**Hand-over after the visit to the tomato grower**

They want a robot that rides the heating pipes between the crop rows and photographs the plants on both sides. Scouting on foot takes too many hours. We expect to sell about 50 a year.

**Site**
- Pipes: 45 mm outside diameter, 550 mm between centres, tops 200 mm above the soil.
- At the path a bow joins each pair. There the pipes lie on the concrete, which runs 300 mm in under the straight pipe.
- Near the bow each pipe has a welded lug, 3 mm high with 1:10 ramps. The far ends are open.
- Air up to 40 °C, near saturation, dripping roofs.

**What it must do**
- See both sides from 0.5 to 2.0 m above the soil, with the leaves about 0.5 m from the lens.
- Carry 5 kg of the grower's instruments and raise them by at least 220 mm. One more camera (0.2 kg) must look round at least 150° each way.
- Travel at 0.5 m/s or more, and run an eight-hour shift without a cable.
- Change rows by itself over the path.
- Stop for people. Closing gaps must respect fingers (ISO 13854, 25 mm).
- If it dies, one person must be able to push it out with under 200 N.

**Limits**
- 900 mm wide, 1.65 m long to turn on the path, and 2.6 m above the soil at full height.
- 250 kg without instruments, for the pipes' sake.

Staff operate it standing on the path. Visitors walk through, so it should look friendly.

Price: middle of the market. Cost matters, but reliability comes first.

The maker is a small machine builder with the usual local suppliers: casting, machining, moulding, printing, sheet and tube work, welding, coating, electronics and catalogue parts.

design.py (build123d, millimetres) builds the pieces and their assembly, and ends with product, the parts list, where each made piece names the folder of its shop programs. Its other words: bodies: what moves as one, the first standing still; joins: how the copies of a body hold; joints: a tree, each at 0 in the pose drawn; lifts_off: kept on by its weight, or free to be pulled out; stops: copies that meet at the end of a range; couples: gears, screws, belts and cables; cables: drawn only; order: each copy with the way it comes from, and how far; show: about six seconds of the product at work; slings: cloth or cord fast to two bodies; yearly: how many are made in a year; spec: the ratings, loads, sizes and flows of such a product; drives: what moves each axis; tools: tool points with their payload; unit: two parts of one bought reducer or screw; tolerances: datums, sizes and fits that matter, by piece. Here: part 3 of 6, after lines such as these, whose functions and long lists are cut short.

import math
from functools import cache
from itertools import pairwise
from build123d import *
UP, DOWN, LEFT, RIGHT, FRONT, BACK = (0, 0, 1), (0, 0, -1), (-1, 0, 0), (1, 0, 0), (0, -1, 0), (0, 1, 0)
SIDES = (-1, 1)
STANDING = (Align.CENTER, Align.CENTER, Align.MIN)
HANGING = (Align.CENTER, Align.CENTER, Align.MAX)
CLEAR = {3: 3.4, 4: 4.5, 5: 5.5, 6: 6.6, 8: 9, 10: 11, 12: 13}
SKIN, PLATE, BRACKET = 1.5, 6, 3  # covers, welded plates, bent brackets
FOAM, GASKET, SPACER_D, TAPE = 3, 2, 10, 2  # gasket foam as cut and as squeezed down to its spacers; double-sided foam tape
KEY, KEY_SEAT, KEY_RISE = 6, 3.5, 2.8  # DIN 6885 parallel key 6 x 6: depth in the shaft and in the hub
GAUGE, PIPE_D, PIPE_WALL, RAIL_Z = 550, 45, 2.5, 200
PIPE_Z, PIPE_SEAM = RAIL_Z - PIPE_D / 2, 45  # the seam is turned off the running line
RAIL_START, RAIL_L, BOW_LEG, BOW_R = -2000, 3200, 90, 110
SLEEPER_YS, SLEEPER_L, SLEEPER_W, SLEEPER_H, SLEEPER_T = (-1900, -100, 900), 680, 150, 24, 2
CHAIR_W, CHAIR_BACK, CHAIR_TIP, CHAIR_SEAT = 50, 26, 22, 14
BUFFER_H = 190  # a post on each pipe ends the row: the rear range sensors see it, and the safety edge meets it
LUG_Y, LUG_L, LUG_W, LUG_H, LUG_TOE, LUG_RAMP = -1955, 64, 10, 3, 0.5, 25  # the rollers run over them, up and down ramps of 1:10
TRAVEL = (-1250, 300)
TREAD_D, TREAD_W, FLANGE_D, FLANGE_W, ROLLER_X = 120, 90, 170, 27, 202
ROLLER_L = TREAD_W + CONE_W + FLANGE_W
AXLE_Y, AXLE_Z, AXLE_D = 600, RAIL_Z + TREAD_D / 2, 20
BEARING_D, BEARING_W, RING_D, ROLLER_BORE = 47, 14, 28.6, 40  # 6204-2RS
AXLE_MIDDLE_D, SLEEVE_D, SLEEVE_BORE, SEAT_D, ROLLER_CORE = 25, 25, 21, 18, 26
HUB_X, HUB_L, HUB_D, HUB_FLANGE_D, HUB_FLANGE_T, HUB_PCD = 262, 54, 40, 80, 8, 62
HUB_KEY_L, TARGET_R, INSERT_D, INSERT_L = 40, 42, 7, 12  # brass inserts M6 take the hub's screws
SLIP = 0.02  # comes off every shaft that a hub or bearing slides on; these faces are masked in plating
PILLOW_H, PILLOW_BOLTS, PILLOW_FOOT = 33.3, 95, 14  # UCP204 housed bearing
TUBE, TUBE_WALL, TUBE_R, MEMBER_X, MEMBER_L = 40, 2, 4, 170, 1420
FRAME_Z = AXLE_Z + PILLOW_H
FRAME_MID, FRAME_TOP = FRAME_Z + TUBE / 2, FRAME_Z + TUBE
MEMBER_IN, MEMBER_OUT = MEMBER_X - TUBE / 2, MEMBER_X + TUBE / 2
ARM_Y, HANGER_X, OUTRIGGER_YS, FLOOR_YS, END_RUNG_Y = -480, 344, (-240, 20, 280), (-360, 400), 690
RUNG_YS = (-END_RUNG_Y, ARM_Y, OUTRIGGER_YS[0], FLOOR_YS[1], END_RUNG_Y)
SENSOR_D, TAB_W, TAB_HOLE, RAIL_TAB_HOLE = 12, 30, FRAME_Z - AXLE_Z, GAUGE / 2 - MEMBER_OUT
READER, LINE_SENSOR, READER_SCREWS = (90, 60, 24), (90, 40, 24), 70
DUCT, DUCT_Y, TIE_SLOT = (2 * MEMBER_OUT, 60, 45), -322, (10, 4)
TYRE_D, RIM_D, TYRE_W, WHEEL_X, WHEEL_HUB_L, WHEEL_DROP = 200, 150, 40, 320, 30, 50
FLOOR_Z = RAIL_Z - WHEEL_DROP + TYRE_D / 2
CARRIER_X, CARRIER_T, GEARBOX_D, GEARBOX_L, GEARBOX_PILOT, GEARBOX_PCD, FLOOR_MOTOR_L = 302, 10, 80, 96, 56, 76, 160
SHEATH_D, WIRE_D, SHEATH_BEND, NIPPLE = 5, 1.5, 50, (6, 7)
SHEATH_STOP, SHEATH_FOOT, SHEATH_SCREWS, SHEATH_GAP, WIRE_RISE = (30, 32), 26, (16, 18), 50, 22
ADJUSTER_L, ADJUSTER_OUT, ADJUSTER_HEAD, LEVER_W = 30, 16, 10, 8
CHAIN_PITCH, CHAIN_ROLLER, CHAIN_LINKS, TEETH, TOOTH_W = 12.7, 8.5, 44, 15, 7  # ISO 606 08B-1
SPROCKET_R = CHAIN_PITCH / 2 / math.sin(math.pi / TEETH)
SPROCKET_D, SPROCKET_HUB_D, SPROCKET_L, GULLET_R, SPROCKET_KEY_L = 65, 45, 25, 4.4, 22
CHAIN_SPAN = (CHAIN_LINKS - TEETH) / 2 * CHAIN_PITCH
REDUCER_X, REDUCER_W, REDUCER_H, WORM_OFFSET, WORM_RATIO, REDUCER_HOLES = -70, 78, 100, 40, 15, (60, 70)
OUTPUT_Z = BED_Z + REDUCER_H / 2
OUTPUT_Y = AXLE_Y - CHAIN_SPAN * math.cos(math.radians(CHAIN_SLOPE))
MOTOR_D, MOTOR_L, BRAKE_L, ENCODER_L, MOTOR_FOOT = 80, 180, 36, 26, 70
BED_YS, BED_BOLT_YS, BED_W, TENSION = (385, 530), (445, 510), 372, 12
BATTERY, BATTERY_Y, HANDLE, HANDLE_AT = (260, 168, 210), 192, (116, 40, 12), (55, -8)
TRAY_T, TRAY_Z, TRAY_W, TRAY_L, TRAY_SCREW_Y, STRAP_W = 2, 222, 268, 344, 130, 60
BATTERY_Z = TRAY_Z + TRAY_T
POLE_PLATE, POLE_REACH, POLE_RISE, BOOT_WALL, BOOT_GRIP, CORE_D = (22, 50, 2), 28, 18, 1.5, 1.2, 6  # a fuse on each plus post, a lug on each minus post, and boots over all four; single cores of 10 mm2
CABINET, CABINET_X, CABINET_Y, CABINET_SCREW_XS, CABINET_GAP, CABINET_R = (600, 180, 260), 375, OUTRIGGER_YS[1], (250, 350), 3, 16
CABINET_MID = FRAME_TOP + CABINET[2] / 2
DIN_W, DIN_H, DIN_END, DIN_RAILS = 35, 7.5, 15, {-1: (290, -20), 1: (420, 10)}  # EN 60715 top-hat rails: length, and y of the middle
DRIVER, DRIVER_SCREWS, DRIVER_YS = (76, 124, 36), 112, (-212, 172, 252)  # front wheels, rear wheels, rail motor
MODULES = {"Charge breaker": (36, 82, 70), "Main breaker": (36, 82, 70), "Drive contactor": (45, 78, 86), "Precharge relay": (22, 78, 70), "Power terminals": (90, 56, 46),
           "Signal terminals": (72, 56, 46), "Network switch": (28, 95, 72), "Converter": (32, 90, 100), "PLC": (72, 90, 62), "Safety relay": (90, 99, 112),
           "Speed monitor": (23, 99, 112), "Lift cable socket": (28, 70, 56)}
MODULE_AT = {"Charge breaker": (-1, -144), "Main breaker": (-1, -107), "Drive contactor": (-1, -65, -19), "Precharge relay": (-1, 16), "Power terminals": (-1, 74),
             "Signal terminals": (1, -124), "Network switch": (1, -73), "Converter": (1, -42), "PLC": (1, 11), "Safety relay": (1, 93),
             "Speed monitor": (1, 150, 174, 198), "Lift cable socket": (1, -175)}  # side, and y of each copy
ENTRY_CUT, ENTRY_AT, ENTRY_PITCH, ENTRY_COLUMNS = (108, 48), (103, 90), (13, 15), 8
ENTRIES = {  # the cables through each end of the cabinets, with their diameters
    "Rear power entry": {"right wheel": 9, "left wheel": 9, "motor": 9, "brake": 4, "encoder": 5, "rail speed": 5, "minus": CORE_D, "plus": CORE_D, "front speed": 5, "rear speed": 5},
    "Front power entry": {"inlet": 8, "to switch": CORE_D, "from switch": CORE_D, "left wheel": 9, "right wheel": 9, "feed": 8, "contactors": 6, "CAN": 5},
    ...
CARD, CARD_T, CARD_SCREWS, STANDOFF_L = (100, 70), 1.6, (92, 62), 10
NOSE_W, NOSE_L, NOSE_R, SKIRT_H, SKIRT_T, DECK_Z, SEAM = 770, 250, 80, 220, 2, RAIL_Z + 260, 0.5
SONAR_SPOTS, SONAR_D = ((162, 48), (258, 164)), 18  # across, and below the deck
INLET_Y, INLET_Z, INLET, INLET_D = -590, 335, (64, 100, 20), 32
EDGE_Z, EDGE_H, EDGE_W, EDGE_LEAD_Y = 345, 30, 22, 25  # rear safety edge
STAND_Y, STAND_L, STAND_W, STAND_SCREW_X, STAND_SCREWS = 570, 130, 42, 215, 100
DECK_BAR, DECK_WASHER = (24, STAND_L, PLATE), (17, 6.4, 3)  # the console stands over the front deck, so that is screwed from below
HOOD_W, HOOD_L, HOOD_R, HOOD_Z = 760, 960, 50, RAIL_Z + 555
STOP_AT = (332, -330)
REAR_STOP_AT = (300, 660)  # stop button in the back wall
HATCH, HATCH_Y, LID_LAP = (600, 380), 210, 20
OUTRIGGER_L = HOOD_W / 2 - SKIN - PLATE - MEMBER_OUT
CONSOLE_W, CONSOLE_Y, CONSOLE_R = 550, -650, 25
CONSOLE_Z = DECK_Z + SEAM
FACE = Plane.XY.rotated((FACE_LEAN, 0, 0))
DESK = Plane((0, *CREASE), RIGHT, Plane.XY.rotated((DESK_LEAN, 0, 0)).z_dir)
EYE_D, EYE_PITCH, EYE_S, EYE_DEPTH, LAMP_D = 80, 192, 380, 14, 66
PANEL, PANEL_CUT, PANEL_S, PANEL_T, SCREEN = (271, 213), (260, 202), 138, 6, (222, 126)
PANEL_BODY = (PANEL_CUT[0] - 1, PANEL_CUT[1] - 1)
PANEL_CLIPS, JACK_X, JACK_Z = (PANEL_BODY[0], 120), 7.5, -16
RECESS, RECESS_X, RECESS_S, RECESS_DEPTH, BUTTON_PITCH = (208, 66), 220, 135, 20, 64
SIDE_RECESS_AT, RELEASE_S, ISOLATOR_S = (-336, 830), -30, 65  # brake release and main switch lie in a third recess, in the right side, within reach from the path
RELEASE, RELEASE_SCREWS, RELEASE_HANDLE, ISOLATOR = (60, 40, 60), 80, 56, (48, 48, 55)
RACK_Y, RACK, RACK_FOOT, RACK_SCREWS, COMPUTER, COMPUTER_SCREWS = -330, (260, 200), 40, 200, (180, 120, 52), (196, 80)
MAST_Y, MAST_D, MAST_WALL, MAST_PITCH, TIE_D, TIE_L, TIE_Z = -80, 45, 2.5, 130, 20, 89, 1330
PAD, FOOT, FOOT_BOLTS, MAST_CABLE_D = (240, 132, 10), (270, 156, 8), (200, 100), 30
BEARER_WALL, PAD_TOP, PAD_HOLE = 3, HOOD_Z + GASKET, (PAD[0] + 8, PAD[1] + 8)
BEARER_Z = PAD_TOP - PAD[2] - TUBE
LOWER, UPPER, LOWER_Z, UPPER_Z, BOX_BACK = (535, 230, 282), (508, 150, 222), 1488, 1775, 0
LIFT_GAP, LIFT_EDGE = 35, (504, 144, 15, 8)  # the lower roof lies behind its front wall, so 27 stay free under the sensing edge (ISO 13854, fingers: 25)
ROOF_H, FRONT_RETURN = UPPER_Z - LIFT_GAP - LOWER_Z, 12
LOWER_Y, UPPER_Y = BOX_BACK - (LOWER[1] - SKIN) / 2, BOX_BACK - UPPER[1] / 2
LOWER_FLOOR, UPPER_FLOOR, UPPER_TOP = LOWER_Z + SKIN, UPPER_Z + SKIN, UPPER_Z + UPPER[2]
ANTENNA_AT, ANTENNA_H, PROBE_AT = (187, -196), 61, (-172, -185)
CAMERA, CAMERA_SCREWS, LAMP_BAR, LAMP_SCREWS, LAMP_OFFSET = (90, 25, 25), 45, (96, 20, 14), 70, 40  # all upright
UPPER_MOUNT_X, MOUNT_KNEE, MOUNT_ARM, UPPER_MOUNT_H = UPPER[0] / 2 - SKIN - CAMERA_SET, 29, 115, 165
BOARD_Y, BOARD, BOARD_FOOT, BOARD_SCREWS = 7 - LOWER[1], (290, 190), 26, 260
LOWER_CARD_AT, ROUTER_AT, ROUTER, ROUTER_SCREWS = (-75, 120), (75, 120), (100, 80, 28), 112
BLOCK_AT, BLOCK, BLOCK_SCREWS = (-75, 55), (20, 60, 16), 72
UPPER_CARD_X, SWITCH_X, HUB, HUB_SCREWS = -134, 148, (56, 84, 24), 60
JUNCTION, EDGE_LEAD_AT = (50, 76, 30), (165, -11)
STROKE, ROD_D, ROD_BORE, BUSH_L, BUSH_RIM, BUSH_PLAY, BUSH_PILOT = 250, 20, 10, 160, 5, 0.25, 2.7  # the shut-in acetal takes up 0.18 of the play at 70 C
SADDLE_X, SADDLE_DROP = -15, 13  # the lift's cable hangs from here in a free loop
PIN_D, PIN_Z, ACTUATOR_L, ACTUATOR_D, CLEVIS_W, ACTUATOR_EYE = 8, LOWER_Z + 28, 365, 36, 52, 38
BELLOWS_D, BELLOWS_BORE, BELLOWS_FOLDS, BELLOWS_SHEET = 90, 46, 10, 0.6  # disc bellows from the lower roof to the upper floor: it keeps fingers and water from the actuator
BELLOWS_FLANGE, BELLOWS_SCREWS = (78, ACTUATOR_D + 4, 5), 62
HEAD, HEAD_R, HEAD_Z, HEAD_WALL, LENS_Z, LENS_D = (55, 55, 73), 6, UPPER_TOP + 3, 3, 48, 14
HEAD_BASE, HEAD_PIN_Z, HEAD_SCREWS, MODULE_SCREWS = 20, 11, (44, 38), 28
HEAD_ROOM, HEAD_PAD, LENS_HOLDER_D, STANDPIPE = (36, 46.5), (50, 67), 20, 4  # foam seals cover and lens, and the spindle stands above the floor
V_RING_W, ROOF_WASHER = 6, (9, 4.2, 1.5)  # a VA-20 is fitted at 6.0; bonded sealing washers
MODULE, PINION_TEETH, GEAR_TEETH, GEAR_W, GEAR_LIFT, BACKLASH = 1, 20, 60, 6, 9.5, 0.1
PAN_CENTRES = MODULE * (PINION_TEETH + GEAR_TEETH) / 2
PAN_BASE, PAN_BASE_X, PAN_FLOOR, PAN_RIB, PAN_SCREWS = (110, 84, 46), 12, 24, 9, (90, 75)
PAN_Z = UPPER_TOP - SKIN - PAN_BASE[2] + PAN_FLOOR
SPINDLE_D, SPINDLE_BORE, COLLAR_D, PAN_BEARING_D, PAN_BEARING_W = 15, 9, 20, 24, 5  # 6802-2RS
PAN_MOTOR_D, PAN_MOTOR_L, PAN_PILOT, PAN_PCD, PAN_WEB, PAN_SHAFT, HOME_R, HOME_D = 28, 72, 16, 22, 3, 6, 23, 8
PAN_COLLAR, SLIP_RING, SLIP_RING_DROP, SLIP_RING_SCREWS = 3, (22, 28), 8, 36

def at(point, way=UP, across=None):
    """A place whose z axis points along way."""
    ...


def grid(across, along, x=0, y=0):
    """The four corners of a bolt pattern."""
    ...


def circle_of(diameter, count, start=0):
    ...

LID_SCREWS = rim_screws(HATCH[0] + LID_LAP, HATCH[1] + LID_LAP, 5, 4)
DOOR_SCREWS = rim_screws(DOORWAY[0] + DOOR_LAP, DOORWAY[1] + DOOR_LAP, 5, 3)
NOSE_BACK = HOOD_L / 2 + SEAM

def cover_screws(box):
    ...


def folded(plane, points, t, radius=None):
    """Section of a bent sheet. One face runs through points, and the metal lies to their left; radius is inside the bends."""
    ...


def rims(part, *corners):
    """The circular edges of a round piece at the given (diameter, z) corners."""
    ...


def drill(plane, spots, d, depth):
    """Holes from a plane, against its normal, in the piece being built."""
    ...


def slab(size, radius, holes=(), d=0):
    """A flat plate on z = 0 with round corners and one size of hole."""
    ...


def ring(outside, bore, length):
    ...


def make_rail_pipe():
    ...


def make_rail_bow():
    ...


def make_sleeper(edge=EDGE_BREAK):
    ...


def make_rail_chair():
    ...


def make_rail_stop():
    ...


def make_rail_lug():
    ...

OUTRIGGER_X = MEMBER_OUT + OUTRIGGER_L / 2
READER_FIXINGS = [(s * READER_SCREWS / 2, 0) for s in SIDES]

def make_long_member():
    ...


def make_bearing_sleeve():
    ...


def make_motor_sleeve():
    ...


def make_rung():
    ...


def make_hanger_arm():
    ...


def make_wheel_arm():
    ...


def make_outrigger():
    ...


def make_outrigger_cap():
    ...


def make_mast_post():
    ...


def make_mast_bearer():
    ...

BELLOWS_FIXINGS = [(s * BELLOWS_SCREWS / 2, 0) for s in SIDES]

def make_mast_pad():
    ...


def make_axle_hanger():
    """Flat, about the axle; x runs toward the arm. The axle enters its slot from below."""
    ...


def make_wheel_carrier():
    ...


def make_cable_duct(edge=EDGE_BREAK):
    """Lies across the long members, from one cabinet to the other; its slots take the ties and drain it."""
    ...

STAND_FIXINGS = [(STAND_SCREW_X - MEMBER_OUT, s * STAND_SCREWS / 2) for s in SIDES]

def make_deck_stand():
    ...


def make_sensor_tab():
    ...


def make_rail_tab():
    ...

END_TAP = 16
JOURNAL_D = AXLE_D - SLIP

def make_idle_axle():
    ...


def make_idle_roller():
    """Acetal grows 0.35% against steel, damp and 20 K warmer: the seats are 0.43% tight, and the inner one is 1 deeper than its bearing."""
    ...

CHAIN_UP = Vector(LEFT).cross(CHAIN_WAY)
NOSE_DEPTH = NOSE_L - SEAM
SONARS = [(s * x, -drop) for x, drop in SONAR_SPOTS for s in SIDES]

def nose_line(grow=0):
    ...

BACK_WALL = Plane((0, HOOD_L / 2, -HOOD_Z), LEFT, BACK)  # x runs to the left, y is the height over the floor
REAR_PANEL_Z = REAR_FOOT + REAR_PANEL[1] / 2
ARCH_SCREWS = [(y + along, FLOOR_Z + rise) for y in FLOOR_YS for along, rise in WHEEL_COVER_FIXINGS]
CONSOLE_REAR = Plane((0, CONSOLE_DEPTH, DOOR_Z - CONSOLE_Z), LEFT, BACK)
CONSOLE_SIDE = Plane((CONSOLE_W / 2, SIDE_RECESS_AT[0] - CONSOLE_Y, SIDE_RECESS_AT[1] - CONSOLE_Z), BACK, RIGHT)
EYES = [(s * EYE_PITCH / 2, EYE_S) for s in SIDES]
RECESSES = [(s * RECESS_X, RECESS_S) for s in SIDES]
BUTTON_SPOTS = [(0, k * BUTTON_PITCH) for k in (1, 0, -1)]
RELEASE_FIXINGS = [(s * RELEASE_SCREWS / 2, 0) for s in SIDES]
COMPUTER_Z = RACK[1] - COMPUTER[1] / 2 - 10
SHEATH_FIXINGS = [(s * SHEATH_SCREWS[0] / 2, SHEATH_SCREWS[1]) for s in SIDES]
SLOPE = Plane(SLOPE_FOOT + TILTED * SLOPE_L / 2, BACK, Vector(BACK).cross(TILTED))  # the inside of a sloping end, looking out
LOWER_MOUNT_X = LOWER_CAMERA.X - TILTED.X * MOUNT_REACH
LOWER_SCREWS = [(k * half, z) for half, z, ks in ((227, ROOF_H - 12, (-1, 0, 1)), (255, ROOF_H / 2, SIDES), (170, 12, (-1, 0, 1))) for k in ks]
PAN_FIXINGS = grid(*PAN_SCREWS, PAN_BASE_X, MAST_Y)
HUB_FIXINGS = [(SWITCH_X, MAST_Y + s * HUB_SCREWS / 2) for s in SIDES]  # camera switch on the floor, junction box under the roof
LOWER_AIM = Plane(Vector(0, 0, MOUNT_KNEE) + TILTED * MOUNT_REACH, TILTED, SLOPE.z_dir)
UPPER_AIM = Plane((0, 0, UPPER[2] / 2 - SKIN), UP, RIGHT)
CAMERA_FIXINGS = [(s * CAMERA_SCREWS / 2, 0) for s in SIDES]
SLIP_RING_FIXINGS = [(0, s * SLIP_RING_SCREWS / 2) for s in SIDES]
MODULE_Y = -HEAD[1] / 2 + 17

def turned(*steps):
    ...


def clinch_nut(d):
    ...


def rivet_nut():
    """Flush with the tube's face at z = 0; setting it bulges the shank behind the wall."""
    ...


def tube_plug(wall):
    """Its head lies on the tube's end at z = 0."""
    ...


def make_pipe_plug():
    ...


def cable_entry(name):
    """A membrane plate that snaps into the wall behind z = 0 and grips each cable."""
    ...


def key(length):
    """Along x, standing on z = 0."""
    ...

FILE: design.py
def make_reducer_case():
    """Size 40 worm reducer about its output axis; the worm stands upright in front of the wheel."""
    half = REDUCER_H / 2
    with BuildPart() as case:
        with BuildSketch(Plane.YZ) as outline:
            with Locations((-10, 0)):
                RectangleRounded(REDUCER_H + 20, REDUCER_H, 8)
        extrude(amount=REDUCER_W / 2, both=True)
        for s in SIDES:
            with BuildSketch(Plane.YZ.offset(s * REDUCER_W / 2)):
                with Locations((-10, 0)):
                    RectangleRounded(REDUCER_H + 6, REDUCER_H - 30, 6)
                Circle(30, mode=Mode.SUBTRACT)
            extrude(amount=-s * 10, mode=Mode.SUBTRACT)
        with Locations((0, -WORM_OFFSET, half)):
            add(turned((0, 0), (60, 0), (60, MOTOR_FOOT - half - 8), (MOTOR_D + 10, MOTOR_FOOT - half - 8), (MOTOR_D + 10, MOTOR_FOOT - half), (0, MOTOR_FOOT - half)))
        drill(Plane.YZ.offset(REDUCER_W / 2), [(0, 0)], 30.2, REDUCER_W)
        drill(Plane.YZ.offset(14), [(0, 0)], 64, 28)
        drill(Plane.XY.offset(MOTOR_FOOT), [(0, -WORM_OFFSET)], 14.2, MOTOR_FOOT + half - 6)
        drill(Plane.XY.offset(30), [(0, -WORM_OFFSET)], 28, 60)
        drill(Plane((0, 0, -half), RIGHT, DOWN), grid(*REDUCER_HOLES), 8, 13)
    return case.part


def keyed_shaft(steps, d, key_z, key_l):
    with BuildPart() as shaft:
        add(turned(*steps))
        with Locations(Plane((d / 2 - KEY_SEAT, 0, key_z), UP, RIGHT)):
            add(key(key_l))
    return shaft.part


def make_reducer_output():
    """Worm wheel and output shaft, along z."""
    half, hub, tip = REDUCER_W / 2, TOOTH_W / 2 - SPROCKET_L - REDUCER_X, TOOTH_W / 2 - REDUCER_X
    steps = ((0, -half), (30, -half), (30, -8), (56, -8), (56, 8), (30, 8), (30, half), (24, half), (24, hub), (SEAT_D - SLIP, hub), (SEAT_D - SLIP, tip), (0, tip))
    return keyed_shaft(steps, SEAT_D, tip - SPROCKET_L / 2, SPROCKET_KEY_L)


def make_armature():
    """Worm, armature, commutator and brake disc on one axis; z = 0 at the worm's middle."""
    foot, top = MOTOR_FOOT, MOTOR_FOOT + MOTOR_L
    return turned((0, -42), (14, -42), (14, -24), (22, -24), (22, 24), (14, 24), (14, foot + 20), (52, foot + 20), (52, top - 40), (26, top - 40), (26, top - 18),
                  (10, top - 18), (10, top + 8), (54, top + 8), (54, top + 13), (6, top + 13), (6, top + BRAKE_L + 14), (0, top + BRAKE_L + 14))


MOTOR_BOX_Z, BRAKE_LEVER_Z, MOTOR_PAD, STOP_TAP = MOTOR_L - 40, 20, MOTOR_D / 2 + 4, 7


def sheath_seat(face, lever, way):
    """Where a sheath stop stands on a motor: on the face at x, with the lever at z, which lies the given way from it."""
    return Plane((face, 0, lever - way * SHEATH_GAP), (0, way, 0), RIGHT)


RAIL_SEAT = sheath_seat(MOTOR_PAD, MOTOR_L + BRAKE_LEVER_Z, 1)


def release_lever(face, z):
    """On the brake being built: it stands out along x, and the wire passes its eye along z."""
    with Locations((face + WIRE_RISE + LEVER_W, 0, z)):
        Box(WIRE_RISE + 2 * LEVER_W + 2, LEVER_W, LEVER_W, align=(Align.MAX, Align.CENTER, Align.CENTER))
    drill(Plane.XY.offset(z + LEVER_W / 2), [(face + WIRE_RISE, 0)], WIRE_D + 0.5, LEVER_W)


def make_rail_motor():
    with BuildPart() as motor:
        add(turned((14.2, 0), (MOTOR_D + 10, 0), (MOTOR_D + 10, 8), (MOTOR_D, 8), (MOTOR_D, MOTOR_L), (10.2, MOTOR_L), (10.2, MOTOR_L - 12), (53, MOTOR_L - 12), (53, 12), (14.2, 12)))
        with Locations((-MOTOR_D / 2 - 8, 0, MOTOR_BOX_Z)):
            Box(28, 36, 44)  # terminal box
        with Locations(RAIL_SEAT):
            Box(SHEATH_STOP[0], SHEATH_FOOT, 10, align=(Align.CENTER, Align.MIN, Align.MAX))
        drill(RAIL_SEAT, SHEATH_FIXINGS, 4, STOP_TAP)
    return motor.part


def make_motor_brake():
    with BuildPart() as brake:
        add(turned((10.2, 0), (74, 0), (74, BRAKE_L), (6.2, BRAKE_L), (6.2, 13.3), (56, 13.3), (56, 7.7), (10.2, 7.7)))
        release_lever(MOTOR_PAD, BRAKE_LEVER_Z)
    return brake.part


def make_motor_encoder():
    return turned((6.2, 0), (50, 0), (50, ENCODER_L), (0, ENCODER_L), (0, 15), (6.2, 15))


def make_chain():
    """Two strands of side plates with their rollers and pins, about the axle sprocket."""
    wrap, run = TEETH / 2, (CHAIN_LINKS - TEETH) / 2
    first = [Vector(0, SPROCKET_R).rotate(Axis.Z, 360 * k / TEETH) if k < wrap else Vector((k - wrap) * CHAIN_PITCH, -SPROCKET_R) for k in range(int(wrap + run))]
    rollers = first + [Vector(CHAIN_SPAN, 0) - p for p in first]
    with BuildPart() as chain:
        with BuildSketch(Plane.XY.offset(3.9), Plane.XY.offset(-6.9)):
            with Locations((CHAIN_SPAN / 2, 0)):
                SlotCenterToCenter(CHAIN_SPAN, 2 * SPROCKET_R + 11)
                SlotCenterToCenter(CHAIN_SPAN, 2 * SPROCKET_R - 11, mode=Mode.SUBTRACT)
        extrude(amount=3)
        with Locations(*rollers):
            add(turned((0, -8.5), (4.4, -8.5), (4.4, -5), (CHAIN_ROLLER, -5), (CHAIN_ROLLER, 5), (4.4, 5), (4.4, 8.5), (0, 8.5)))
    return chain.part


def make_floor_gearbox():
    """Its face lies on z = 0."""
    with BuildPart() as gearbox:
        with BuildSketch():
            RectangleRounded(GEARBOX_D, GEARBOX_D, 12)
        extrude(amount=-14)
        Cylinder(GEARBOX_D / 2 - 3, GEARBOX_L, align=HANGING)
        Cylinder(GEARBOX_PILOT / 2, 4, align=STANDING)
        drill(Plane.XY.offset(4), [(0, 0)], 25.2, 44)
        drill(Plane.XY, circle_of(GEARBOX_PCD, 4, 45), 6, 13)
    return gearbox.part


WHEEL_SEAT = WHEEL_X - CARRIER_X
FLOOR_SHAFT_TIP = WHEEL_SEAT + WHEEL_HUB_L - 0.5


def make_floor_gearbox_shaft():
    tip = FLOOR_SHAFT_TIP
    steps = ((0, -39), (25, -39), (25, WHEEL_SEAT), (JOURNAL_D, WHEEL_SEAT), (JOURNAL_D, tip), (8, tip), (8, tip - END_TAP), (0, tip - END_TAP))
    return keyed_shaft(steps, AXLE_D, WHEEL_SEAT + WHEEL_HUB_L / 2, 25)


FLOOR_MOTOR_W, FLOOR_PLUG, FLOOR_LEVER_Z = 60, (58, 0, 22 - FLOOR_MOTOR_L), 55 - FLOOR_MOTOR_L
FLOOR_SEAT = sheath_seat(FLOOR_MOTOR_W / 2, FLOOR_LEVER_Z, -1)


def make_floor_motor():
    """Hangs from z = 0: stator, brake with its release lever, and encoder under a round cap, with its plug."""
    with BuildPart() as motor:
        with BuildSketch() as outline:
            Rectangle(FLOOR_MOTOR_W, FLOOR_MOTOR_W)
            chamfer(outline.vertices(), 7)
        extrude(amount=45 - FLOOR_MOTOR_L)
        Cylinder(28, FLOOR_MOTOR_L, align=HANGING)
        with Locations(Plane(FLOOR_PLUG, z_dir=RIGHT)):
            Cylinder(9, 36, align=HANGING)
        release_lever(FLOOR_MOTOR_W / 2, FLOOR_LEVER_Z)
        drill(FLOOR_SEAT, SHEATH_FIXINGS, 4, STOP_TAP)
    return motor.part


def make_tyre():
    with BuildPart() as tyre:
        add(ring(TYRE_D, RIM_D + 0.1, TYRE_W))
        fillet(rims(tyre, (TYRE_D, 0), (TYRE_D, TYRE_W)), 5)
    return tyre.part


def make_brake_release():
    """Its flange lies on z = 0; a quarter turn of the handle draws five Bowden cables and stops past centre."""
    with BuildPart() as case:
        add(slab((RELEASE_SCREWS + 20, RELEASE[1] + 10, BRACKET), 6, RELEASE_FIXINGS, CLEAR[5]))
        with Locations((0, 0, -RELEASE[2])):
            add(slab(RELEASE, 4))
        drill(Plane.XY.offset(BRACKET), [(0, 0)], 12.1, 20)
    return case.part


def make_release_handle():
    with BuildPart() as handle:
        add(turned((0, -16), (12, -16), (12, BRACKET), (24, BRACKET), (24, 30), (0, 30)))
        with Locations((0, 0, 18)):
            add(slab((14, RELEASE_HANDLE, 12), 6))
    return handle.part


def make_cable_adjuster():
    """A hollow M6 screw under z = 0; the sheath ends in its head."""
    bore = WIRE_D + 1
    return turned((bore, -ADJUSTER_L), (6, -ADJUSTER_L), (6, 0), (9, 0), (9, ADJUSTER_HEAD), (SHEATH_D + 0.2, ADJUSTER_HEAD), (SHEATH_D + 0.2, 2), (bore, 2))


ACTUATOR_FOOT, ACTUATOR_MOTOR = 50, (0, -42, 135)

def make_lift_actuator():
    """About its lower pin, which lies along y: gearbox, motor and screw tube with its wiper cap."""
    end = ACTUATOR_FOOT + STROKE + 20
    with BuildPart() as case:
        with Locations(Plane.XZ):
            Cylinder(11, ACTUATOR_EYE)
        Box(16, 30, 18, align=STANDING)
        with BuildSketch(Plane.XY.offset(16)):
            SlotCenterPoint((0, ACTUATOR_MOTOR[1] / 2), (0, 0), ACTUATOR_D + 4)
        extrude(amount=ACTUATOR_FOOT - 16)
        with Locations((0, 0, ACTUATOR_FOOT)):
            Cylinder(ACTUATOR_D / 2, end + 15 - ACTUATOR_FOOT, align=STANDING)
        with Locations(ACTUATOR_MOTOR):
            Cylinder(ACTUATOR_D / 2, ACTUATOR_MOTOR[2] - ACTUATOR_FOOT, align=HANGING)
        drill(Plane.XY.offset(end), [(0, 0)], 30.2, end - ACTUATOR_FOOT)
        drill(Plane.XY.offset(end + 15), [(0, 0)], 20.2, 15)
        drill(Plane.XZ.offset(CLEVIS_W / 2), [(0, 0)], PIN_D + 0.1, CLEVIS_W)
    return case.part


def make_actuator_rod():
    foot = ACTUATOR_FOOT
    with BuildPart() as rod:
        add(turned((14, foot), (30, foot), (30, foot + 20), (20, foot + 20), (20, ACTUATOR_L + 11), (0, ACTUATOR_L + 11), (0, ACTUATOR_L - 20), (14, ACTUATOR_L - 20)))
        drill(Plane.XZ.offset(10), [(0, ACTUATOR_L)], PIN_D + 0.1, 20)
    return rod.part


BELLOWS_L = LIFT_GAP - 2 * BELLOWS_FLANGE[2]


def make_lift_bellows():
    """Folded up, as it lies with the lift down."""
    fold, t = BELLOWS_L / BELLOWS_FOLDS, BELLOWS_SHEET
    outside = [corner for k in range(BELLOWS_FOLDS) for corner in ((BELLOWS_D, k * fold), (BELLOWS_D, k * fold + 3 * t), (BELLOWS_BORE + 4, k * fold + 3 * t), (BELLOWS_BORE + 4, (k + 1) * fold))]
    return turned((BELLOWS_BORE, 0), *outside[:-3], (BELLOWS_D, BELLOWS_L), (BELLOWS_BORE, BELLOWS_L))


def make_bellows_flange():
    with BuildPart() as plate:
        add(ring(*BELLOWS_FLANGE))
        drill(Plane.XY.offset(BELLOWS_FLANGE[2]), BELLOWS_FIXINGS, 4, BELLOWS_FLANGE[2])
    return plate.part


def make_v_ring():
    """As moulded: it is stretched over the collar, and its lip is bent on the roof at z = 0."""
    bore, outside, lip, body = COLLAR_D - 0.6, COLLAR_D + 8, -0.6, V_RING_W - 4
    return turned((bore, V_RING_W), (bore, body - 0.7), (outside - 1, lip), (outside, lip), (COLLAR_D + 3, body), (outside, body), (outside, V_RING_W))


def make_pan_motor():
    with BuildPart() as motor:
        add(turned((0, -PAN_MOTOR_L), (PAN_MOTOR_D - 3, -PAN_MOTOR_L), (PAN_MOTOR_D - 3, -32), (PAN_MOTOR_D, -32), (PAN_MOTOR_D, 0), (PAN_PILOT - 0.05, 0),
                   (PAN_PILOT - 0.05, 2), (PAN_SHAFT + 0.1, 2), (PAN_SHAFT + 0.1, -10), (0, -10)))
        drill(Plane.XY, [(0, s * PAN_PCD / 2) for s in SIDES], 3, 7)
    return motor.part


def make_pan_motor_shaft():
    with BuildPart() as shaft:
        with Locations((0, 0, -9.5)):
            Cylinder(PAN_SHAFT / 2, 27.5, align=STANDING)
        with Locations((PAN_SHAFT - 0.5, 0, 4)):
            Box(PAN_SHAFT, PAN_SHAFT, 20, align=STANDING, mode=Mode.SUBTRACT)
    return shaft.part


def make_slip_ring():
    """Its flange hangs from z = 0."""
    with BuildPart() as stator:
        with BuildSketch():
            SlotOverall(SLIP_RING_SCREWS + 12, SLIP_RING[0], rotation=90)
        extrude(amount=-2)
        Cylinder(SLIP_RING[0] / 2, SLIP_RING[1], align=HANGING)
        drill(Plane.XY, SLIP_RING_FIXINGS, CLEAR[3], 2)
        drill(Plane.XY, [(0, 0)], SPINDLE_BORE, SLIP_RING[1] - 4)
    return stator.part


ROTOR_TOP = 10


def make_slip_ring_rotor():
    return turned((0, 4.1 - SLIP_RING[1]), (SPINDLE_BORE - 0.1, 4.1 - SLIP_RING[1]), (SPINDLE_BORE - 0.1, ROTOR_TOP), (0, ROTOR_TOP))


# ---------------------------------------------------------------- bought electrics

TERMINAL_AT, TERMINAL_H, POLE_TAP = (95, -55), 12, 10
POSTS = [(s * TERMINAL_AT[0], TERMINAL_AT[1]) for s in SIDES]  # plus, minus


def make_battery():
    with BuildPart() as battery:
        add(slab(BATTERY, 6))
        chamfer(battery.edges().group_by(Axis.Z)[0], 3)
        with Locations((0, 0, BATTERY[2])), Locations(*POSTS):
            Cylinder(9, TERMINAL_H, align=STANDING)
        drill(Plane.XY.offset(BATTERY[2] + TERMINAL_H), POSTS, 6, POLE_TAP)
        length, height, bar = HANDLE
        for s in SIDES:
            top = Plane((s * HANDLE_AT[0], HANDLE_AT[1], BATTERY[2]), BACK, RIGHT)
            extrude(folded(top, [(length / 2, 0), (length / 2, height), (-length / 2, height), (-length / 2, 0)], bar, 6), amount=bar / 2, both=True)
    return battery.part


def pole_fitting(head):
    """A strap on the post at the origin; its cable leaves upward from the head on its tail."""
    with BuildPart() as fitting:
        with Locations((0, POLE_REACH / 2)):
            add(slab(POLE_PLATE, 3, [(0, -POLE_REACH / 2)], CLEAR[6]))
        with Locations((0, POLE_REACH, POLE_PLATE[2])):
            add(head)
    return fitting.part


def make_pole_fuse():
    return pole_fitting(slab((20, 20, POLE_RISE), 2))


def make_pole_lug():
    return pole_fitting(turned((0, 0), (9, 0), (9, POLE_RISE), (0, POLE_RISE)))


def make_pole_boot():
    """Stretched over the strap's edge, and down round the post."""
    width, length, top, hem = POLE_PLATE[0] - BOOT_GRIP, POLE_PLATE[1] - BOOT_GRIP, POLE_PLATE[2] + POLE_RISE, 1 - TERMINAL_H
    with BuildPart() as boot:
        with Locations((0, POLE_REACH / 2, hem)):
            add(slab((width + 2 * BOOT_WALL, length + 2 * BOOT_WALL, top - hem + BOOT_WALL), 3 + BOOT_WALL))
            add(slab((width, length, top - hem), 3), mode=Mode.SUBTRACT)
        fillet(boot.edges().group_by(Axis.Z)[-1], 2)
        drill(Plane.XY.offset(top + BOOT_WALL), [(0, POLE_REACH)], CORE_D, BOOT_WALL)
    return boot.part


def din_rail(length):
    half = [(DIN_W / 2 - 5, 0), (DIN_W / 2 - 5, DIN_H - 1), (DIN_W / 2, DIN_H - 1)]
    with BuildPart() as rail:
        extrude(folded(Plane.XZ, [(-x, z) for x, z in reversed(half)] + half, 1, 0.5), amount=length / 2, both=True)
        drill(Plane.XY.offset(1), [(0, s * (length / 2 - DIN_END)) for s in SIDES], CLEAR[4], 1)
    return rail.part


def shoulder_of(name):
    return DIN_H + 0.7 * MODULES[name][2]


def din_module(name):
    """Switchgear that clips on the rail, with a row of plug-in terminals at each end."""
    width, length, height = MODULES[name]
    lip, step = DIN_W / 2, shoulder_of(name)
    half = [(lip + 0.1, DIN_H), (lip + 0.1, DIN_H - 1.05), (lip - 0.5, DIN_H - 1.05), (lip + 0.1, 3), (length / 2, 3), (length / 2, step), (length / 4, step), (length / 4, DIN_H + height)]
    with BuildPart() as module:
        with BuildSketch(Plane.XZ):
            Polygon(*half, *[(-x, z) for x, z in reversed(half)], align=None)
        extrude(amount=width / 2, both=True)
        with Locations((0, 0, step)), GridLocations(0.75 * length, 9, 2, width // 9):
            Box(4, 5, 3, mode=Mode.SUBTRACT)
    return module.part


def eared_case(size, screws, ear, ribs=0):
    """A case on z = 0 with a base sheet that stands out at both ends along y."""
    with BuildPart() as case:
        add(slab((size[0], ear, 2), 3, screws, CLEAR[4]))
        add(slab(size, 2))
        if ribs:
            with Locations((0, 0, size[2])), GridLocations(size[0] / (ribs + 2), 0, ribs, 1):
                Box(size[0] / (ribs + 2) / 2, 0.6 * size[1], 12, mode=Mode.SUBTRACT)
    return case.part


def make_motor_driver():
    return eared_case((DRIVER[0], DRIVER[1] - 26, DRIVER[2]), [(0, s * DRIVER_SCREWS / 2) for s in SIDES], DRIVER[1], 6)


def make_computer():
    return eared_case((COMPUTER[1], COMPUTER[0], COMPUTER[2]), grid(*COMPUTER_SCREWS[::-1]), COMPUTER_SCREWS[0] + 14, 10)


def make_router():
    return eared_case((ROUTER[1], ROUTER[0], ROUTER[2]), [(0, s * ROUTER_SCREWS / 2) for s in SIDES], ROUTER_SCREWS + 12)


def make_box_terminals():
    return eared_case(BLOCK, [(0, s * BLOCK_SCREWS / 2) for s in SIDES], BLOCK_SCREWS + 12)


def tapped_case(size, radius, screws, d, depth):
    with BuildPart() as case:
        add(slab(size, radius))
        drill(Plane.XY.offset(depth), screws, d, depth)
    return case.part


HUB_HOLES = [(0, s * HUB_SCREWS / 2) for s in SIDES]
LAMP_HOLES = [(s * LAMP_SCREWS / 2, 0) for s in SIDES]
STEREO_BASE = 50


def make_camera_switch():
    return tapped_case(HUB, 3, HUB_HOLES, 4, 8)


def make_junction_box():
    return tapped_case(JUNCTION, 3, HUB_HOLES, 4, 8)


def make_stereo_camera():
    with BuildPart() as camera:
        add(tapped_case(CAMERA, CAMERA[1] / 2 - 1, CAMERA_FIXINGS, 3, 6))
        drill(Plane.XY.offset(CAMERA[2]), [(k * STEREO_BASE / 2, 0) for k in (-1, 0, 1)], 11, 2)
    return camera.part


def make_lamp_bar():
    with BuildPart() as lamp:
        add(tapped_case(LAMP_BAR, 3, LAMP_HOLES, 3, 6))
        with Locations((0, 0, LAMP_BAR[2])), GridLocations(18, 0, 5, 1):
            Cone(6, 3, 3, align=STANDING)
    return lamp.part


def make_head_camera():
    with BuildPart() as camera:
        add(slab((34, 34, CARD_T), 2, grid(MODULE_SCREWS, MODULE_SCREWS), 2.4))
        Cylinder(LENS_D / 2, HEAD[1] / 2 + MODULE_Y, align=HANGING)
        Cylinder(LENS_HOLDER_D / 2, HEAD[1] / 2 + MODULE_Y - HEAD_WALL - GASKET, align=HANGING)
        drill(Plane.XY.offset(1 - HEAD[1] / 2 - MODULE_Y), [(0, 0)], LENS_D - 5, 1)
    return camera.part


def under_rung(size):
    with BuildPart() as case:
        add(slab((*size[:2], 6), 6, READER_FIXINGS, CLEAR[5]))
        add(slab((READER_SCREWS - 16, *size[1:]), 6))
    return case.part


def make_tag_reader():
    return under_rung(READER)


def make_line_sensor():
    return under_rung(LINE_SENSOR)


SENSOR_L, HOME_L, SONAR_L, BUTTON_D, BUTTON_L = 55, 50, 34, 22, 42


def barrel_sensor(d, length):
    """Its face lies on z = 0."""
    return turned((0, 0), (d, 0), (d, 8 - length), (d - 2, 8 - length), (d - 2, -length), (0, -length))


def panel_part(d, length, *head):
    """A threaded barrel behind z = 0 and a head in front, which ends on the axis."""
    return turned((0, -length), (d - 2, -length), (d - 2, -14), (d, -14), (d, 0), *head)


def make_sonar():
    return panel_part(SONAR_D, SONAR_L, (25, 0), (24, 1), (0, 1))


def make_antenna():
    with BuildPart() as antenna:
        add(panel_part(SENSOR_D, 18, (38, 0), (38, ANTENNA_H), (0, ANTENNA_H)))
        fillet(rims(antenna, (38, ANTENNA_H)), 10)
    return antenna.part


def make_climate_probe():
    return panel_part(SENSOR_D, 24, (16, 0), (16, 4), (12, 4), (12, 7), (16, 7), (16, 10), (12, 10), (12, 13), (16, 13), (14, 16), (0, 16))


def make_charging_inlet():
    with BuildPart() as inlet:
        add(slab(INLET, 16))
        fillet(inlet.edges().group_by(Axis.Z)[-1], 8)
        add(panel_part(INLET_D, 18, (0, 0)))
    return inlet.part


def make_safety_edge():
    with BuildPart() as edge:
        extrude(folded(Plane.XY, nose_line(EDGE_W), EDGE_W, NOSE_R), amount=EDGE_H / 2, both=True)
        outer = [e for e in edge.edges().filter_by(Plane.XY) if (e @ 0.5).Y < -1 and e.distance_to((0, -NOSE_DEPTH / 2, 0)) > 0
                 and (abs((e @ 0.5).X) > NOSE_W / 2 + 1 or (e @ 0.5).Y < -NOSE_DEPTH - 1 or e.geom_type == GeomType.CIRCLE and e.radius > NOSE_R + 1)]
        fillet(outer, 10)
    return edge.part


def make_lift_edge():
    """Runs round the underside of the upper box."""
    length, width, band, height = LIFT_EDGE
    with BuildPart() as edge:
        with BuildSketch():
            RectangleRounded(length, width, band + 3)
            RectangleRounded(length - 2 * band, width - 2 * band, 3, mode=Mode.SUBTRACT)
        extrude(amount=-height)
        fillet(edge.edges().group_by(Axis.Z)[0], 2.5)
    return edge.part


BEZEL_D, BEZEL_H = 29, 12


def button_body():
    return panel_part(BUTTON_D, BUTTON_L, (BEZEL_D, 0), (BEZEL_D, BEZEL_H), (0, BEZEL_H))


def make_green_cap():
    return turned((0, 0), (25, 0), (25, 5), (23, 6), (0, 6))


def make_metal_button():
    return panel_part(BUTTON_D, BUTTON_L, (BEZEL_D + 1, 0), (BEZEL_D + 1, 8), (25, BEZEL_H), (18, BEZEL_H), (18, 9), (15, 9), (15, 15), (0, 15))


def make_selector_knob():
    with BuildPart() as knob:
        Cylinder(12, 4, align=STANDING)
        with BuildSketch():
            SlotOverall(23, 7, rotation=120)
        extrude(amount=14)
    return knob.part


def make_main_switch():
    """Its case lies behind z = 0, and its threaded neck comes through the wall."""
    with BuildPart() as switch:
        with Locations((0, 0, -ISOLATOR[2])):
            add(slab(ISOLATOR, 4))
        Cylinder(BUTTON_D / 2, BEZEL_H, align=STANDING)
    return switch.part


def make_main_switch_knob():
    with BuildPart() as knob:
        Cylinder(BUTTON_D / 2 - 1, 4, align=STANDING)
        add(slab((7, 18, 24), 3))
    return knob.part


def make_stop_mushroom():
    with BuildPart() as mushroom:
        add(turned((0, 0), (24, 0), (24, 5), (44, 7), (44, 28), (0, 28)))
        fillet(rims(mushroom, (44, 28)), 13)
    return mushroom.part


LAMP_RIM = 12


def make_eye_lamp():
    return panel_part(BUTTON_D, 26, (LAMP_D, 0), (LAMP_D, LAMP_RIM - 2), (LAMP_D - 4, LAMP_RIM), (0, LAMP_RIM))


def make_eye_lens():
    with BuildPart() as lens:
        with BuildSketch(Plane.XZ):
            with BuildLine():
                RadiusArc((0, 18), (LAMP_D / 2 - 4, 0), 33)
                Polyline((LAMP_D / 2 - 4, 0), (0, 0), (0, 18))
            make_face()
        revolve(axis=Axis.Z)
    return lens.part


PANEL_DEPTH, OVERLAY, PILOT_LAMP_AT, PILOT_LAMP_D = 32, (248, 156), (-117.5, 0), 4


def make_touch_panel():
    with BuildPart() as panel:
        add(slab((*PANEL, PANEL_T), 3))
        Box(*PANEL_BODY, PANEL_DEPTH, align=HANGING)
        with Locations((0, 0, PANEL_T)):
            Box(*OVERLAY, 2, align=HANGING, mode=Mode.SUBTRACT)
        with Locations(*[(x, y, JACK_Z) for x, y in grid(*PANEL_CLIPS)]):
            Box(8, 12, 4, mode=Mode.SUBTRACT)
    return panel.part


def make_panel_overlay():
    with BuildPart() as overlay:
        with BuildSketch():
            Rectangle(*OVERLAY)
            Rectangle(*SCREEN, mode=Mode.SUBTRACT)
            with Locations(PILOT_LAMP_AT):
                Circle(PILOT_LAMP_D / 2, mode=Mode.SUBTRACT)
        extrude(amount=1.5)
    return overlay.part


def make_panel_screen():
    with BuildPart() as screen:
        Box(*SCREEN, 1.2, align=STANDING)
    return screen.part


def make_panel_lamp():
    return turned((0, 0), (PILOT_LAMP_D, 0), (PILOT_LAMP_D, 1.5), (0, 1.5))


def make_panel_clamp():
    """Hooks into the panel's side at x = 0; its jack screw bears on the desk."""
    with BuildPart() as clamp:
        with Locations((4.5, 0, JACK_Z)):
            Box(16, 11.6, 4)
        drill(Plane.XY, [(JACK_X, 0)], 4, PANEL_DEPTH)
    return clamp.part


# ---------------------------------------------------------------- places

def turn(side):
    """Leaves a right-hand or front piece as it is, and turns the other one round."""
    return Rot(0, 0, 0 if side > 0 else 180)


def outward(side, x, y, z, across=UP):
    return at((side * x, y, z), (side, 0, 0), across)


def over(place, spots, z=0, flip=False):
    """Places at spots on a face, z above it; flip points them into it."""
    return [place * Pos(x, y, z) * Rot(180 * flip, 0, 0) for x, y in spots]


WORLD = Location()
IDLERS = [outward(s, ROLLER_X, -AXLE_Y, AXLE_Z) for s in SIDES]
DRIVE_AXLE = at((0, AXLE_Y, AXLE_Z), RIGHT, CHAIN_UP)
DRIVERS = [outward(s, ROLLER_X, AXLE_Y, AXLE_Z, CHAIN_UP) for s in SIDES]
PILLOWS = [outward(s, MEMBER_X, AXLE_Y, AXLE_Z) for s in SIDES]
PILLOW_SPOTS = grid(2 * MEMBER_X, PILLOW_BOLTS, 0, AXLE_Y)
BED_SPOTS = [(s * MEMBER_X, y) for s in SIDES for y in BED_BOLT_YS]
SPROCKETS = [(DRIVE_AXLE * Pos(0, 0, TOOTH_W / 2 - SPROCKET_L), AXLE_D), (at((TOOTH_W / 2 - SPROCKET_L, OUTPUT_Y, OUTPUT_Z), RIGHT, -CHAIN_UP), SEAT_D)]
WORM_AT = (REDUCER_X, OUTPUT_Y - WORM_OFFSET, OUTPUT_Z)
WORM = Pos(WORM_AT)
WHEELS = [(s, y) for y in FLOOR_YS for s in SIDES]
GEARBOXES = [outward(s, CARRIER_X, y, FLOOR_Z, FRONT if y < 0 else BACK) for s, y in WHEELS]
FLOOR_MOTORS, RAIL_MOTOR = [p * Pos(0, 0, -GEARBOX_L) for p in GEARBOXES], WORM * Pos(0, 0, MOTOR_FOOT)
SHEATH_STOPS = [p * FLOOR_SEAT.location for p in FLOOR_MOTORS] + [RAIL_MOTOR * RAIL_SEAT.location]
PULLS = [p * at((0, 0, WIRE_RISE), FRONT) for p in SHEATH_STOPS]  # on each wire, at the back of its stop; z runs up the sheath
WHEEL_COVERS = [at((s * (HOOD_W + SKIN) / 2, y, FLOOR_Z), (e, 0, 0), (0, e, 0)) * Pos(0, 0, -SKIN / 2) for y, e in zip(FLOOR_YS, (1, -1)) for s in SIDES]
ARCH_SPOTS = [outward(s, HOOD_W / 2, y, z) for s in SIDES for y, z in ARCH_SCREWS]
BUFFER_Y = TRAVEL[1] + HOOD_L / 2 + NOSE_L + EDGE_W + CHAIR_W / 2
SHAFT_ENDS = ([outward(s, HANGER_X + PLATE, -AXLE_Y, AXLE_Z) for s in SIDES] + [outward(s, HUB_X + HUB_L, AXLE_Y, AXLE_Z) for s in SIDES]
              + [outward(s, WHEEL_X + WHEEL_HUB_L, y, FLOOR_Z) for s, y in WHEELS])
PULSE_TAB = at((-MEMBER_X, TARGET_R - AXLE_Y, FRAME_Z), LEFT, BACK)
RAIL_TABS = [at((-MEMBER_OUT, e * END_RUNG_Y, FRAME_TOP - 2 * TUBE_R), DOWN, FRONT) for e in SIDES]
PATH_TABS = [at((MEMBER_OUT, e * END_RUNG_Y, FRAME_TOP - 2 * TUBE_R), DOWN, BACK) for e in SIDES]
SENSOR_SEATS = [PULSE_TAB * Pos(0, TAB_HOLE)] + [p * Pos(0, RAIL_TAB_HOLE) for p in RAIL_TABS] + [p * Pos(0, TAB_HOLE) for p in PATH_TABS]
STANDS = [Pos(s * MEMBER_OUT, e * STAND_Y, DECK_Z - SKIRT_T - (DECK_BAR[2] if e < 0 else 0)) * turn(s) for s in SIDES for e in SIDES]
UNDER_FRONT, UNDER_REAR = ([q for p in STANDS[k::2] for q in over(p, STAND_FIXINGS, -BRACKET, flip=True)] for k in (0, 1))
SENSOR_REACH = 27.5
READER_AT = at((0, RUNG_YS[2], FRAME_Z), DOWN, RIGHT)
LINE_SENSORS = [at((0, e * END_RUNG_Y, FRAME_Z), DOWN, RIGHT) for e in SIDES]
READER_SPOTS = [q for p in (READER_AT, *LINE_SENSORS) for q in over(p, READER_FIXINGS)]
BATTERIES = [Pos(0, BATTERY_Y - s * BATTERY[1] / 2, BATTERY_Z) * turn(s) for s in (1, -1)]
PLUS_POSTS, MINUS_POSTS = ([p * Pos(*post, BATTERY[2] + TERMINAL_H) for p in BATTERIES] for post in POSTS)
TRAY_WALLS = [Pos(0, BATTERY_Y, BATTERY_Z + 15) * Rot(0, 0, 90 * k) * at((size / 2 - TRAY_T, 0, 0), LEFT, BACK) for k, size in enumerate(2 * (TRAY_W, TRAY_L))]
CABINETS = [Pos(s * CABINET_X, CABINET_Y, FRAME_TOP) * Rot(0, 0, -90 * s) for s in SIDES]
CABINET_SPOTS = [(s * x, y) for s in SIDES for x in CABINET_SCREW_XS for y in OUTRIGGER_YS]
CABINET_DOORS = [p * at((0, 0, CABINET[2] / 2), BACK, LEFT) for p in CABINETS]
CABINET_ENDS = [p * at((e * CABINET[0] / 2, 0, CABINET[2] / 2), (-e, 0, 0), FRONT) for p in CABINETS for e in (1, -1)]
ENTRY_PLACES = {name: p * Pos(*ENTRY_AT) * Rot(180, 0, 0) for name, p in zip(ENTRIES, CABINET_ENDS)}
SHELVES = {s: outward(s, CABINET_X - CABINET[1] + STANDOFF_L + BRACKET, 0, CABINET_MID, (0, 0, -s)) for s in SIDES}  # +x is the side of the rear entry
MOTOR_DRIVERS = [SHELVES[-1] * Pos(0, y) * Rot(0, 0, 90) for y in DRIVER_YS]
NOSES = [turn(s) * Pos(0, -NOSE_BACK, DECK_Z) for s in (1, -1)]
SONAR_PLACES = [nose * at((x, -NOSE_DEPTH, z), FRONT) for nose in NOSES for x, z in SONARS]
INLET_AT = at((-NOSE_W / 2, INLET_Y, INLET_Z), LEFT, BACK)
HOOD, LID_AT = Pos(0, 0, HOOD_Z), Pos(0, HATCH_Y, HOOD_Z)
ON_BACK = HOOD * BACK_WALL.location
REAR_PANEL_AT = ON_BACK * Pos(0, REAR_PANEL_Z)
CONSOLE = Pos(0, CONSOLE_Y, CONSOLE_Z)
ON_FACE, ON_DESK, ON_REAR = (CONSOLE * plane.location for plane in (FACE, DESK, CONSOLE_REAR))
SIDE_RECESS = CONSOLE * CONSOLE_SIDE.location * Pos(0, 0, -SKIN - RECESS_DEPTH)
BRAKE_RELEASE, MAIN_SWITCH = SIDE_RECESS * Pos(RELEASE_S, 0), SIDE_RECESS * Pos(ISOLATOR_S, 0, -SKIN)
ON_WALL = at((0, -HOOD_L / 2, 0), FRONT, RIGHT)
PANEL_AT = ON_DESK * Pos(0, PANEL_S)
PANEL_CLAMPS = [PANEL_AT * Pos(x, y) * turn(x) for x, y in grid(*PANEL_CLIPS)]
LEFT_BUTTONS, RIGHT_BUTTONS = (over(ON_DESK * Pos(*spot), BUTTON_SPOTS, -SKIN - RECESS_DEPTH) for spot in RECESSES)
GREENS, METALS, SELECTOR = [LEFT_BUTTONS[0], RIGHT_BUTTONS[1]], LEFT_BUTTONS[1:], RIGHT_BUTTONS[0]
STOPS = [RIGHT_BUTTONS[2], *over(HOOD, [(s * STOP_AT[0], STOP_AT[1]) for s in SIDES]), ON_BACK * Pos(-REAR_STOP_AT[0], REAR_STOP_AT[1])]
EYE_PLACES = over(ON_FACE, EYES, -SKIN - EYE_DEPTH)
COMPUTER_AT = at((0, RACK_Y + BRACKET, HOOD_Z + COMPUTER_Z), BACK, UP)
MAST = Pos(0, MAST_Y, 0)
PINS = [at((0, MAST_Y + CLEVIS_W / 2, z), BACK, RIGHT) for z in (PIN_Z, PIN_Z + ACTUATOR_L)]
LOWER_BOX, UPPER_BOX = Pos(0, BOX_BACK, LOWER_Z), Pos(0, BOX_BACK, UPPER_Z)
BACKS = [at((0, BOX_BACK, z), BACK, LEFT) for z in (LOWER_Z, UPPER_Z + UPPER[2] / 2)]
COVER_SPOTS = over(BACKS[0], LOWER_SCREWS) + over(BACKS[1], cover_screws(UPPER)) + [q for p in CABINET_DOORS for q in over(p, cover_screws(CABINET))]
SPACERS = over(LID_AT, LID_SCREWS) + over(ON_REAR, DOOR_SCREWS) + COVER_SPOTS
LOWER_ENDS = [Pos(0, LOWER_Y, LOWER_Z) * turn(s) for s in SIDES]
UPPER_ENDS = [at((s * UPPER[0] / 2, BOX_BACK, UPPER_Z + UPPER[2] / 2), (-s, 0, 0), FRONT) for s in SIDES]
WINDOWS = [p * SLOPE.location * Rot(180, 0, 0) for p in LOWER_ENDS] + [p * Pos(UPPER[1] / 2, 0, SKIN) for p in UPPER_ENDS]
LOWER_MOUNTS = [Pos(s * LOWER_MOUNT_X, LOWER_Y, LOWER_FLOOR) * turn(s) for s in SIDES]
UPPER_MOUNTS = [Pos(s * UPPER_MOUNT_X, UPPER_Y, UPPER_FLOOR) * turn(s) for s in SIDES]
AIMS = [m * LOWER_AIM.location for m in LOWER_MOUNTS] + [m * UPPER_AIM.location for m in UPPER_MOUNTS]
LIFT_CARD = at((LOWER_CARD_AT[0], BOARD_Y + STANDOFF_L, LOWER_FLOOR + LOWER_CARD_AT[1]), BACK, LEFT)
PAN_CARD = at((UPPER_CARD_X, MAST_Y, UPPER_Z + STANDOFF_L), UP, BACK)
CARDS = [LIFT_CARD, PAN_CARD]
ROUTER_PLACE, BLOCK_PLACE = (at((x, BOARD_Y + BRACKET, LOWER_FLOOR + z), BACK, UP) for x, z in (ROUTER_AT, BLOCK_AT))
ROUTER_SPOTS = [p * Pos(0, s * pitch / 2) for p, pitch in ((ROUTER_PLACE, ROUTER_SCREWS), (BLOCK_PLACE, BLOCK_SCREWS)) for s in SIDES]
HUB_AT, JUNCTION_AT = Pos(SWITCH_X, MAST_Y, UPPER_FLOOR), at((SWITCH_X, MAST_Y, UPPER_TOP - SKIN), DOWN, RIGHT)
ANTENNA, PROBE = Pos(*ANTENNA_AT, LOWER_Z + ROOF_H), at((*PROBE_AT, LOWER_Z), DOWN)
SADDLE_AT = (SADDLE_X, MAST_Y - FOOT_BOLTS[1] / 2, BEARER_Z)
BELLOWS_ENDS = [MAST * Pos(0, 0, LOWER_Z + ROOF_H), MAST * at((0, 0, UPPER_Z), DOWN, RIGHT)]
ROOF_SPOTS = over(UPPER_BOX, PAN_FIXINGS + HUB_FIXINGS, UPPER[2])
PAN, PAN_HEAD = Pos(0, MAST_Y, PAN_Z), Pos(0, MAST_Y, HEAD_Z)
SLIP_RING_AT = PAN * Pos(0, 0, -PAN_FLOOR - SLIP_RING_DROP)
PINION_TURN = 180 / PINION_TEETH
PINION = PAN * Pos(PAN_CENTRES, 0, 0) * Rot(0, 0, PINION_TURN)
HEAD_CAMERA = PAN_HEAD * at((0, MODULE_Y, LENS_Z), BACK, LEFT)
BEHIND = Pos(0, 0, -SKIN) * Rot(180, 0, 0)  # the far face of a cover, looking in
BEHIND_SKIRT = Pos(0, 0, -SKIRT_T) * Rot(180, 0, 0)

def modules(name):
    side, *ys = MODULE_AT[name]
    return copies(din_module(name), [SHELVES[side] * Pos(0, y) for y in ys])


def entry_at(name):
    return ENTRY_PLACES[name] * cable_entry(name)


def copies(piece, places):
    return [place * piece for place in places]


if __name__ == "__main__":
    assembly = Compound(children=[
        *copies(make_sleeper(), [Pos(0, y) for y in SLEEPER_YS]),  # Sleeper
        *copies(make_rail_chair(), [Pos(s * GAUGE / 2, y, SLEEPER_H) * turn(s) for s in SIDES for y in SLEEPER_YS]),  # Rail chair
        *copies(make_rail_pipe(), [at((s * GAUGE / 2, RAIL_START, PIPE_Z), BACK, UP) * Rot(0, 0, PIPE_SEAM) for s in SIDES]),  # Rail pipe
        Pos(0, RAIL_START, PIPE_Z) * make_rail_bow(),  # Rail bow-1
        *copies(make_rail_lug(), [Pos(s * GAUGE / 2, LUG_Y, RAIL_Z) for s in SIDES]),  # Rail lug
        *copies(make_rail_stop(), [at((s * GAUGE / 2, BUFFER_Y, PIPE_Z + CHAIR_SEAT + BUFFER_H), DOWN, (s, 0, 0)) for s in SIDES]),  # Rail stop
        *copies(make_pipe_plug(), [at((s * GAUGE / 2, RAIL_START + RAIL_L, PIPE_Z), BACK) for s in SIDES]),  # Pipe plug

        *copies(make_long_member(), [Pos(s * MEMBER_X, 0, FRAME_MID) for s in SIDES]),  # Long member
        *copies(make_rung(), [Pos(0, y, FRAME_MID) for y in RUNG_YS]),  # Rung
        *copies(make_hanger_arm(), [Pos(s * (MEMBER_OUT + HANGER_X) / 2, ARM_Y, FRAME_MID) for s in SIDES]),  # Hanger arm
        *copies(make_outrigger(), [Pos(s * OUTRIGGER_X, y, FRAME_MID) * turn(s) for s in SIDES for y in OUTRIGGER_YS]),  # Outrigger
        *copies(make_outrigger_cap(), [outward(s, MEMBER_OUT + OUTRIGGER_L, y, FRAME_MID) for s in SIDES for y in OUTRIGGER_YS]),  # Outrigger cap
        *copies(make_mast_post(), over(WORLD, grid(2 * MEMBER_X, FOOT_BOLTS[1], 0, MAST_Y), (FRAME_TOP + BEARER_Z) / 2)),  # Mast post
        *copies(make_mast_bearer(), [MAST * Pos(0, s * FOOT_BOLTS[1] / 2, BEARER_Z + TUBE / 2) for s in SIDES]),  # Mast bearer
        MAST * Pos(0, 0, PAD_TOP - PAD[2]) * make_mast_pad(),  # Mast pad-1
        *copies(make_axle_hanger(), [at((x, -AXLE_Y, AXLE_Z), RIGHT, BACK) for x in (-HANGER_X - PLATE, HANGER_X)]),  # Axle hanger
        *copies(make_wheel_arm(), [Pos(s * (MEMBER_OUT + CARRIER_X) / 2, y, FRAME_MID) for s, y in WHEELS]),  # Wheel arm
        *copies(make_wheel_carrier(), [outward(s, CARRIER_X, y, FLOOR_Z, (0, s, 0)) for s, y in WHEELS]),  # Wheel carrier
        Pos(0, DUCT_Y, FRAME_TOP) * make_cable_duct(),  # Cable duct-1
        *copies(make_bearing_sleeve(), over(WORLD, PILLOW_SPOTS, FRAME_Z)),  # Bearing sleeve
        *copies(make_motor_sleeve(), over(WORLD, BED_SPOTS, FRAME_Z)),  # Motor sleeve
        *copies(make_deck_stand(), STANDS),  # Deck stand
        *copies(clinch_nut(6), UNDER_REAR),  # Stand nut
        *copies(make_sensor_tab(), [PULSE_TAB, *PATH_TABS]),  # Sensor tab
        *copies(make_rail_tab(), RAIL_TABS),  # Rail tab
        *copies(rivet_nut(), over(WORLD, [(s * MEMBER_X, BATTERY_Y + k * TRAY_SCREW_Y) for s in SIDES for k in (-1, 0, 1)], FRAME_TOP)),  # Rivet nut
        *copies(rivet_nut(), over(WORLD, CABINET_SPOTS, FRAME_TOP) + READER_SPOTS),  # Rivet nut
        *copies(tube_plug(TUBE_WALL), [at((s * MEMBER_X, e * MEMBER_L / 2, FRAME_MID), (0, e, 0), UP) for s in SIDES for e in SIDES]),  # Member plug
        *copies(tube_plug(BEARER_WALL), [outward(s, MEMBER_OUT, MAST_Y + e * FOOT_BOLTS[1] / 2, BEARER_Z + TUBE / 2) for s in SIDES for e in SIDES]),  # Bearer plug

        at((0, -AXLE_Y, AXLE_Z), RIGHT, UP) * make_idle_axle(),  # Idle axle-1
        *copies(make_idle_roller(), IDLERS),  # Idle roller
        *copies(ring(BEARING_D, RING_D + 0.1, BEARING_W), [p * Pos(0, 0, z) for p in IDLERS for z in (0, ROLLER_L - BEARING_W)]),  # Roller bearing outer ring
        *copies(ring(RING_D, AXLE_D, BEARING_W), [p * Pos(0, 0, z) for p in IDLERS for z in (0, ROLLER_L - BEARING_W)]),  # Roller bearing inner ring
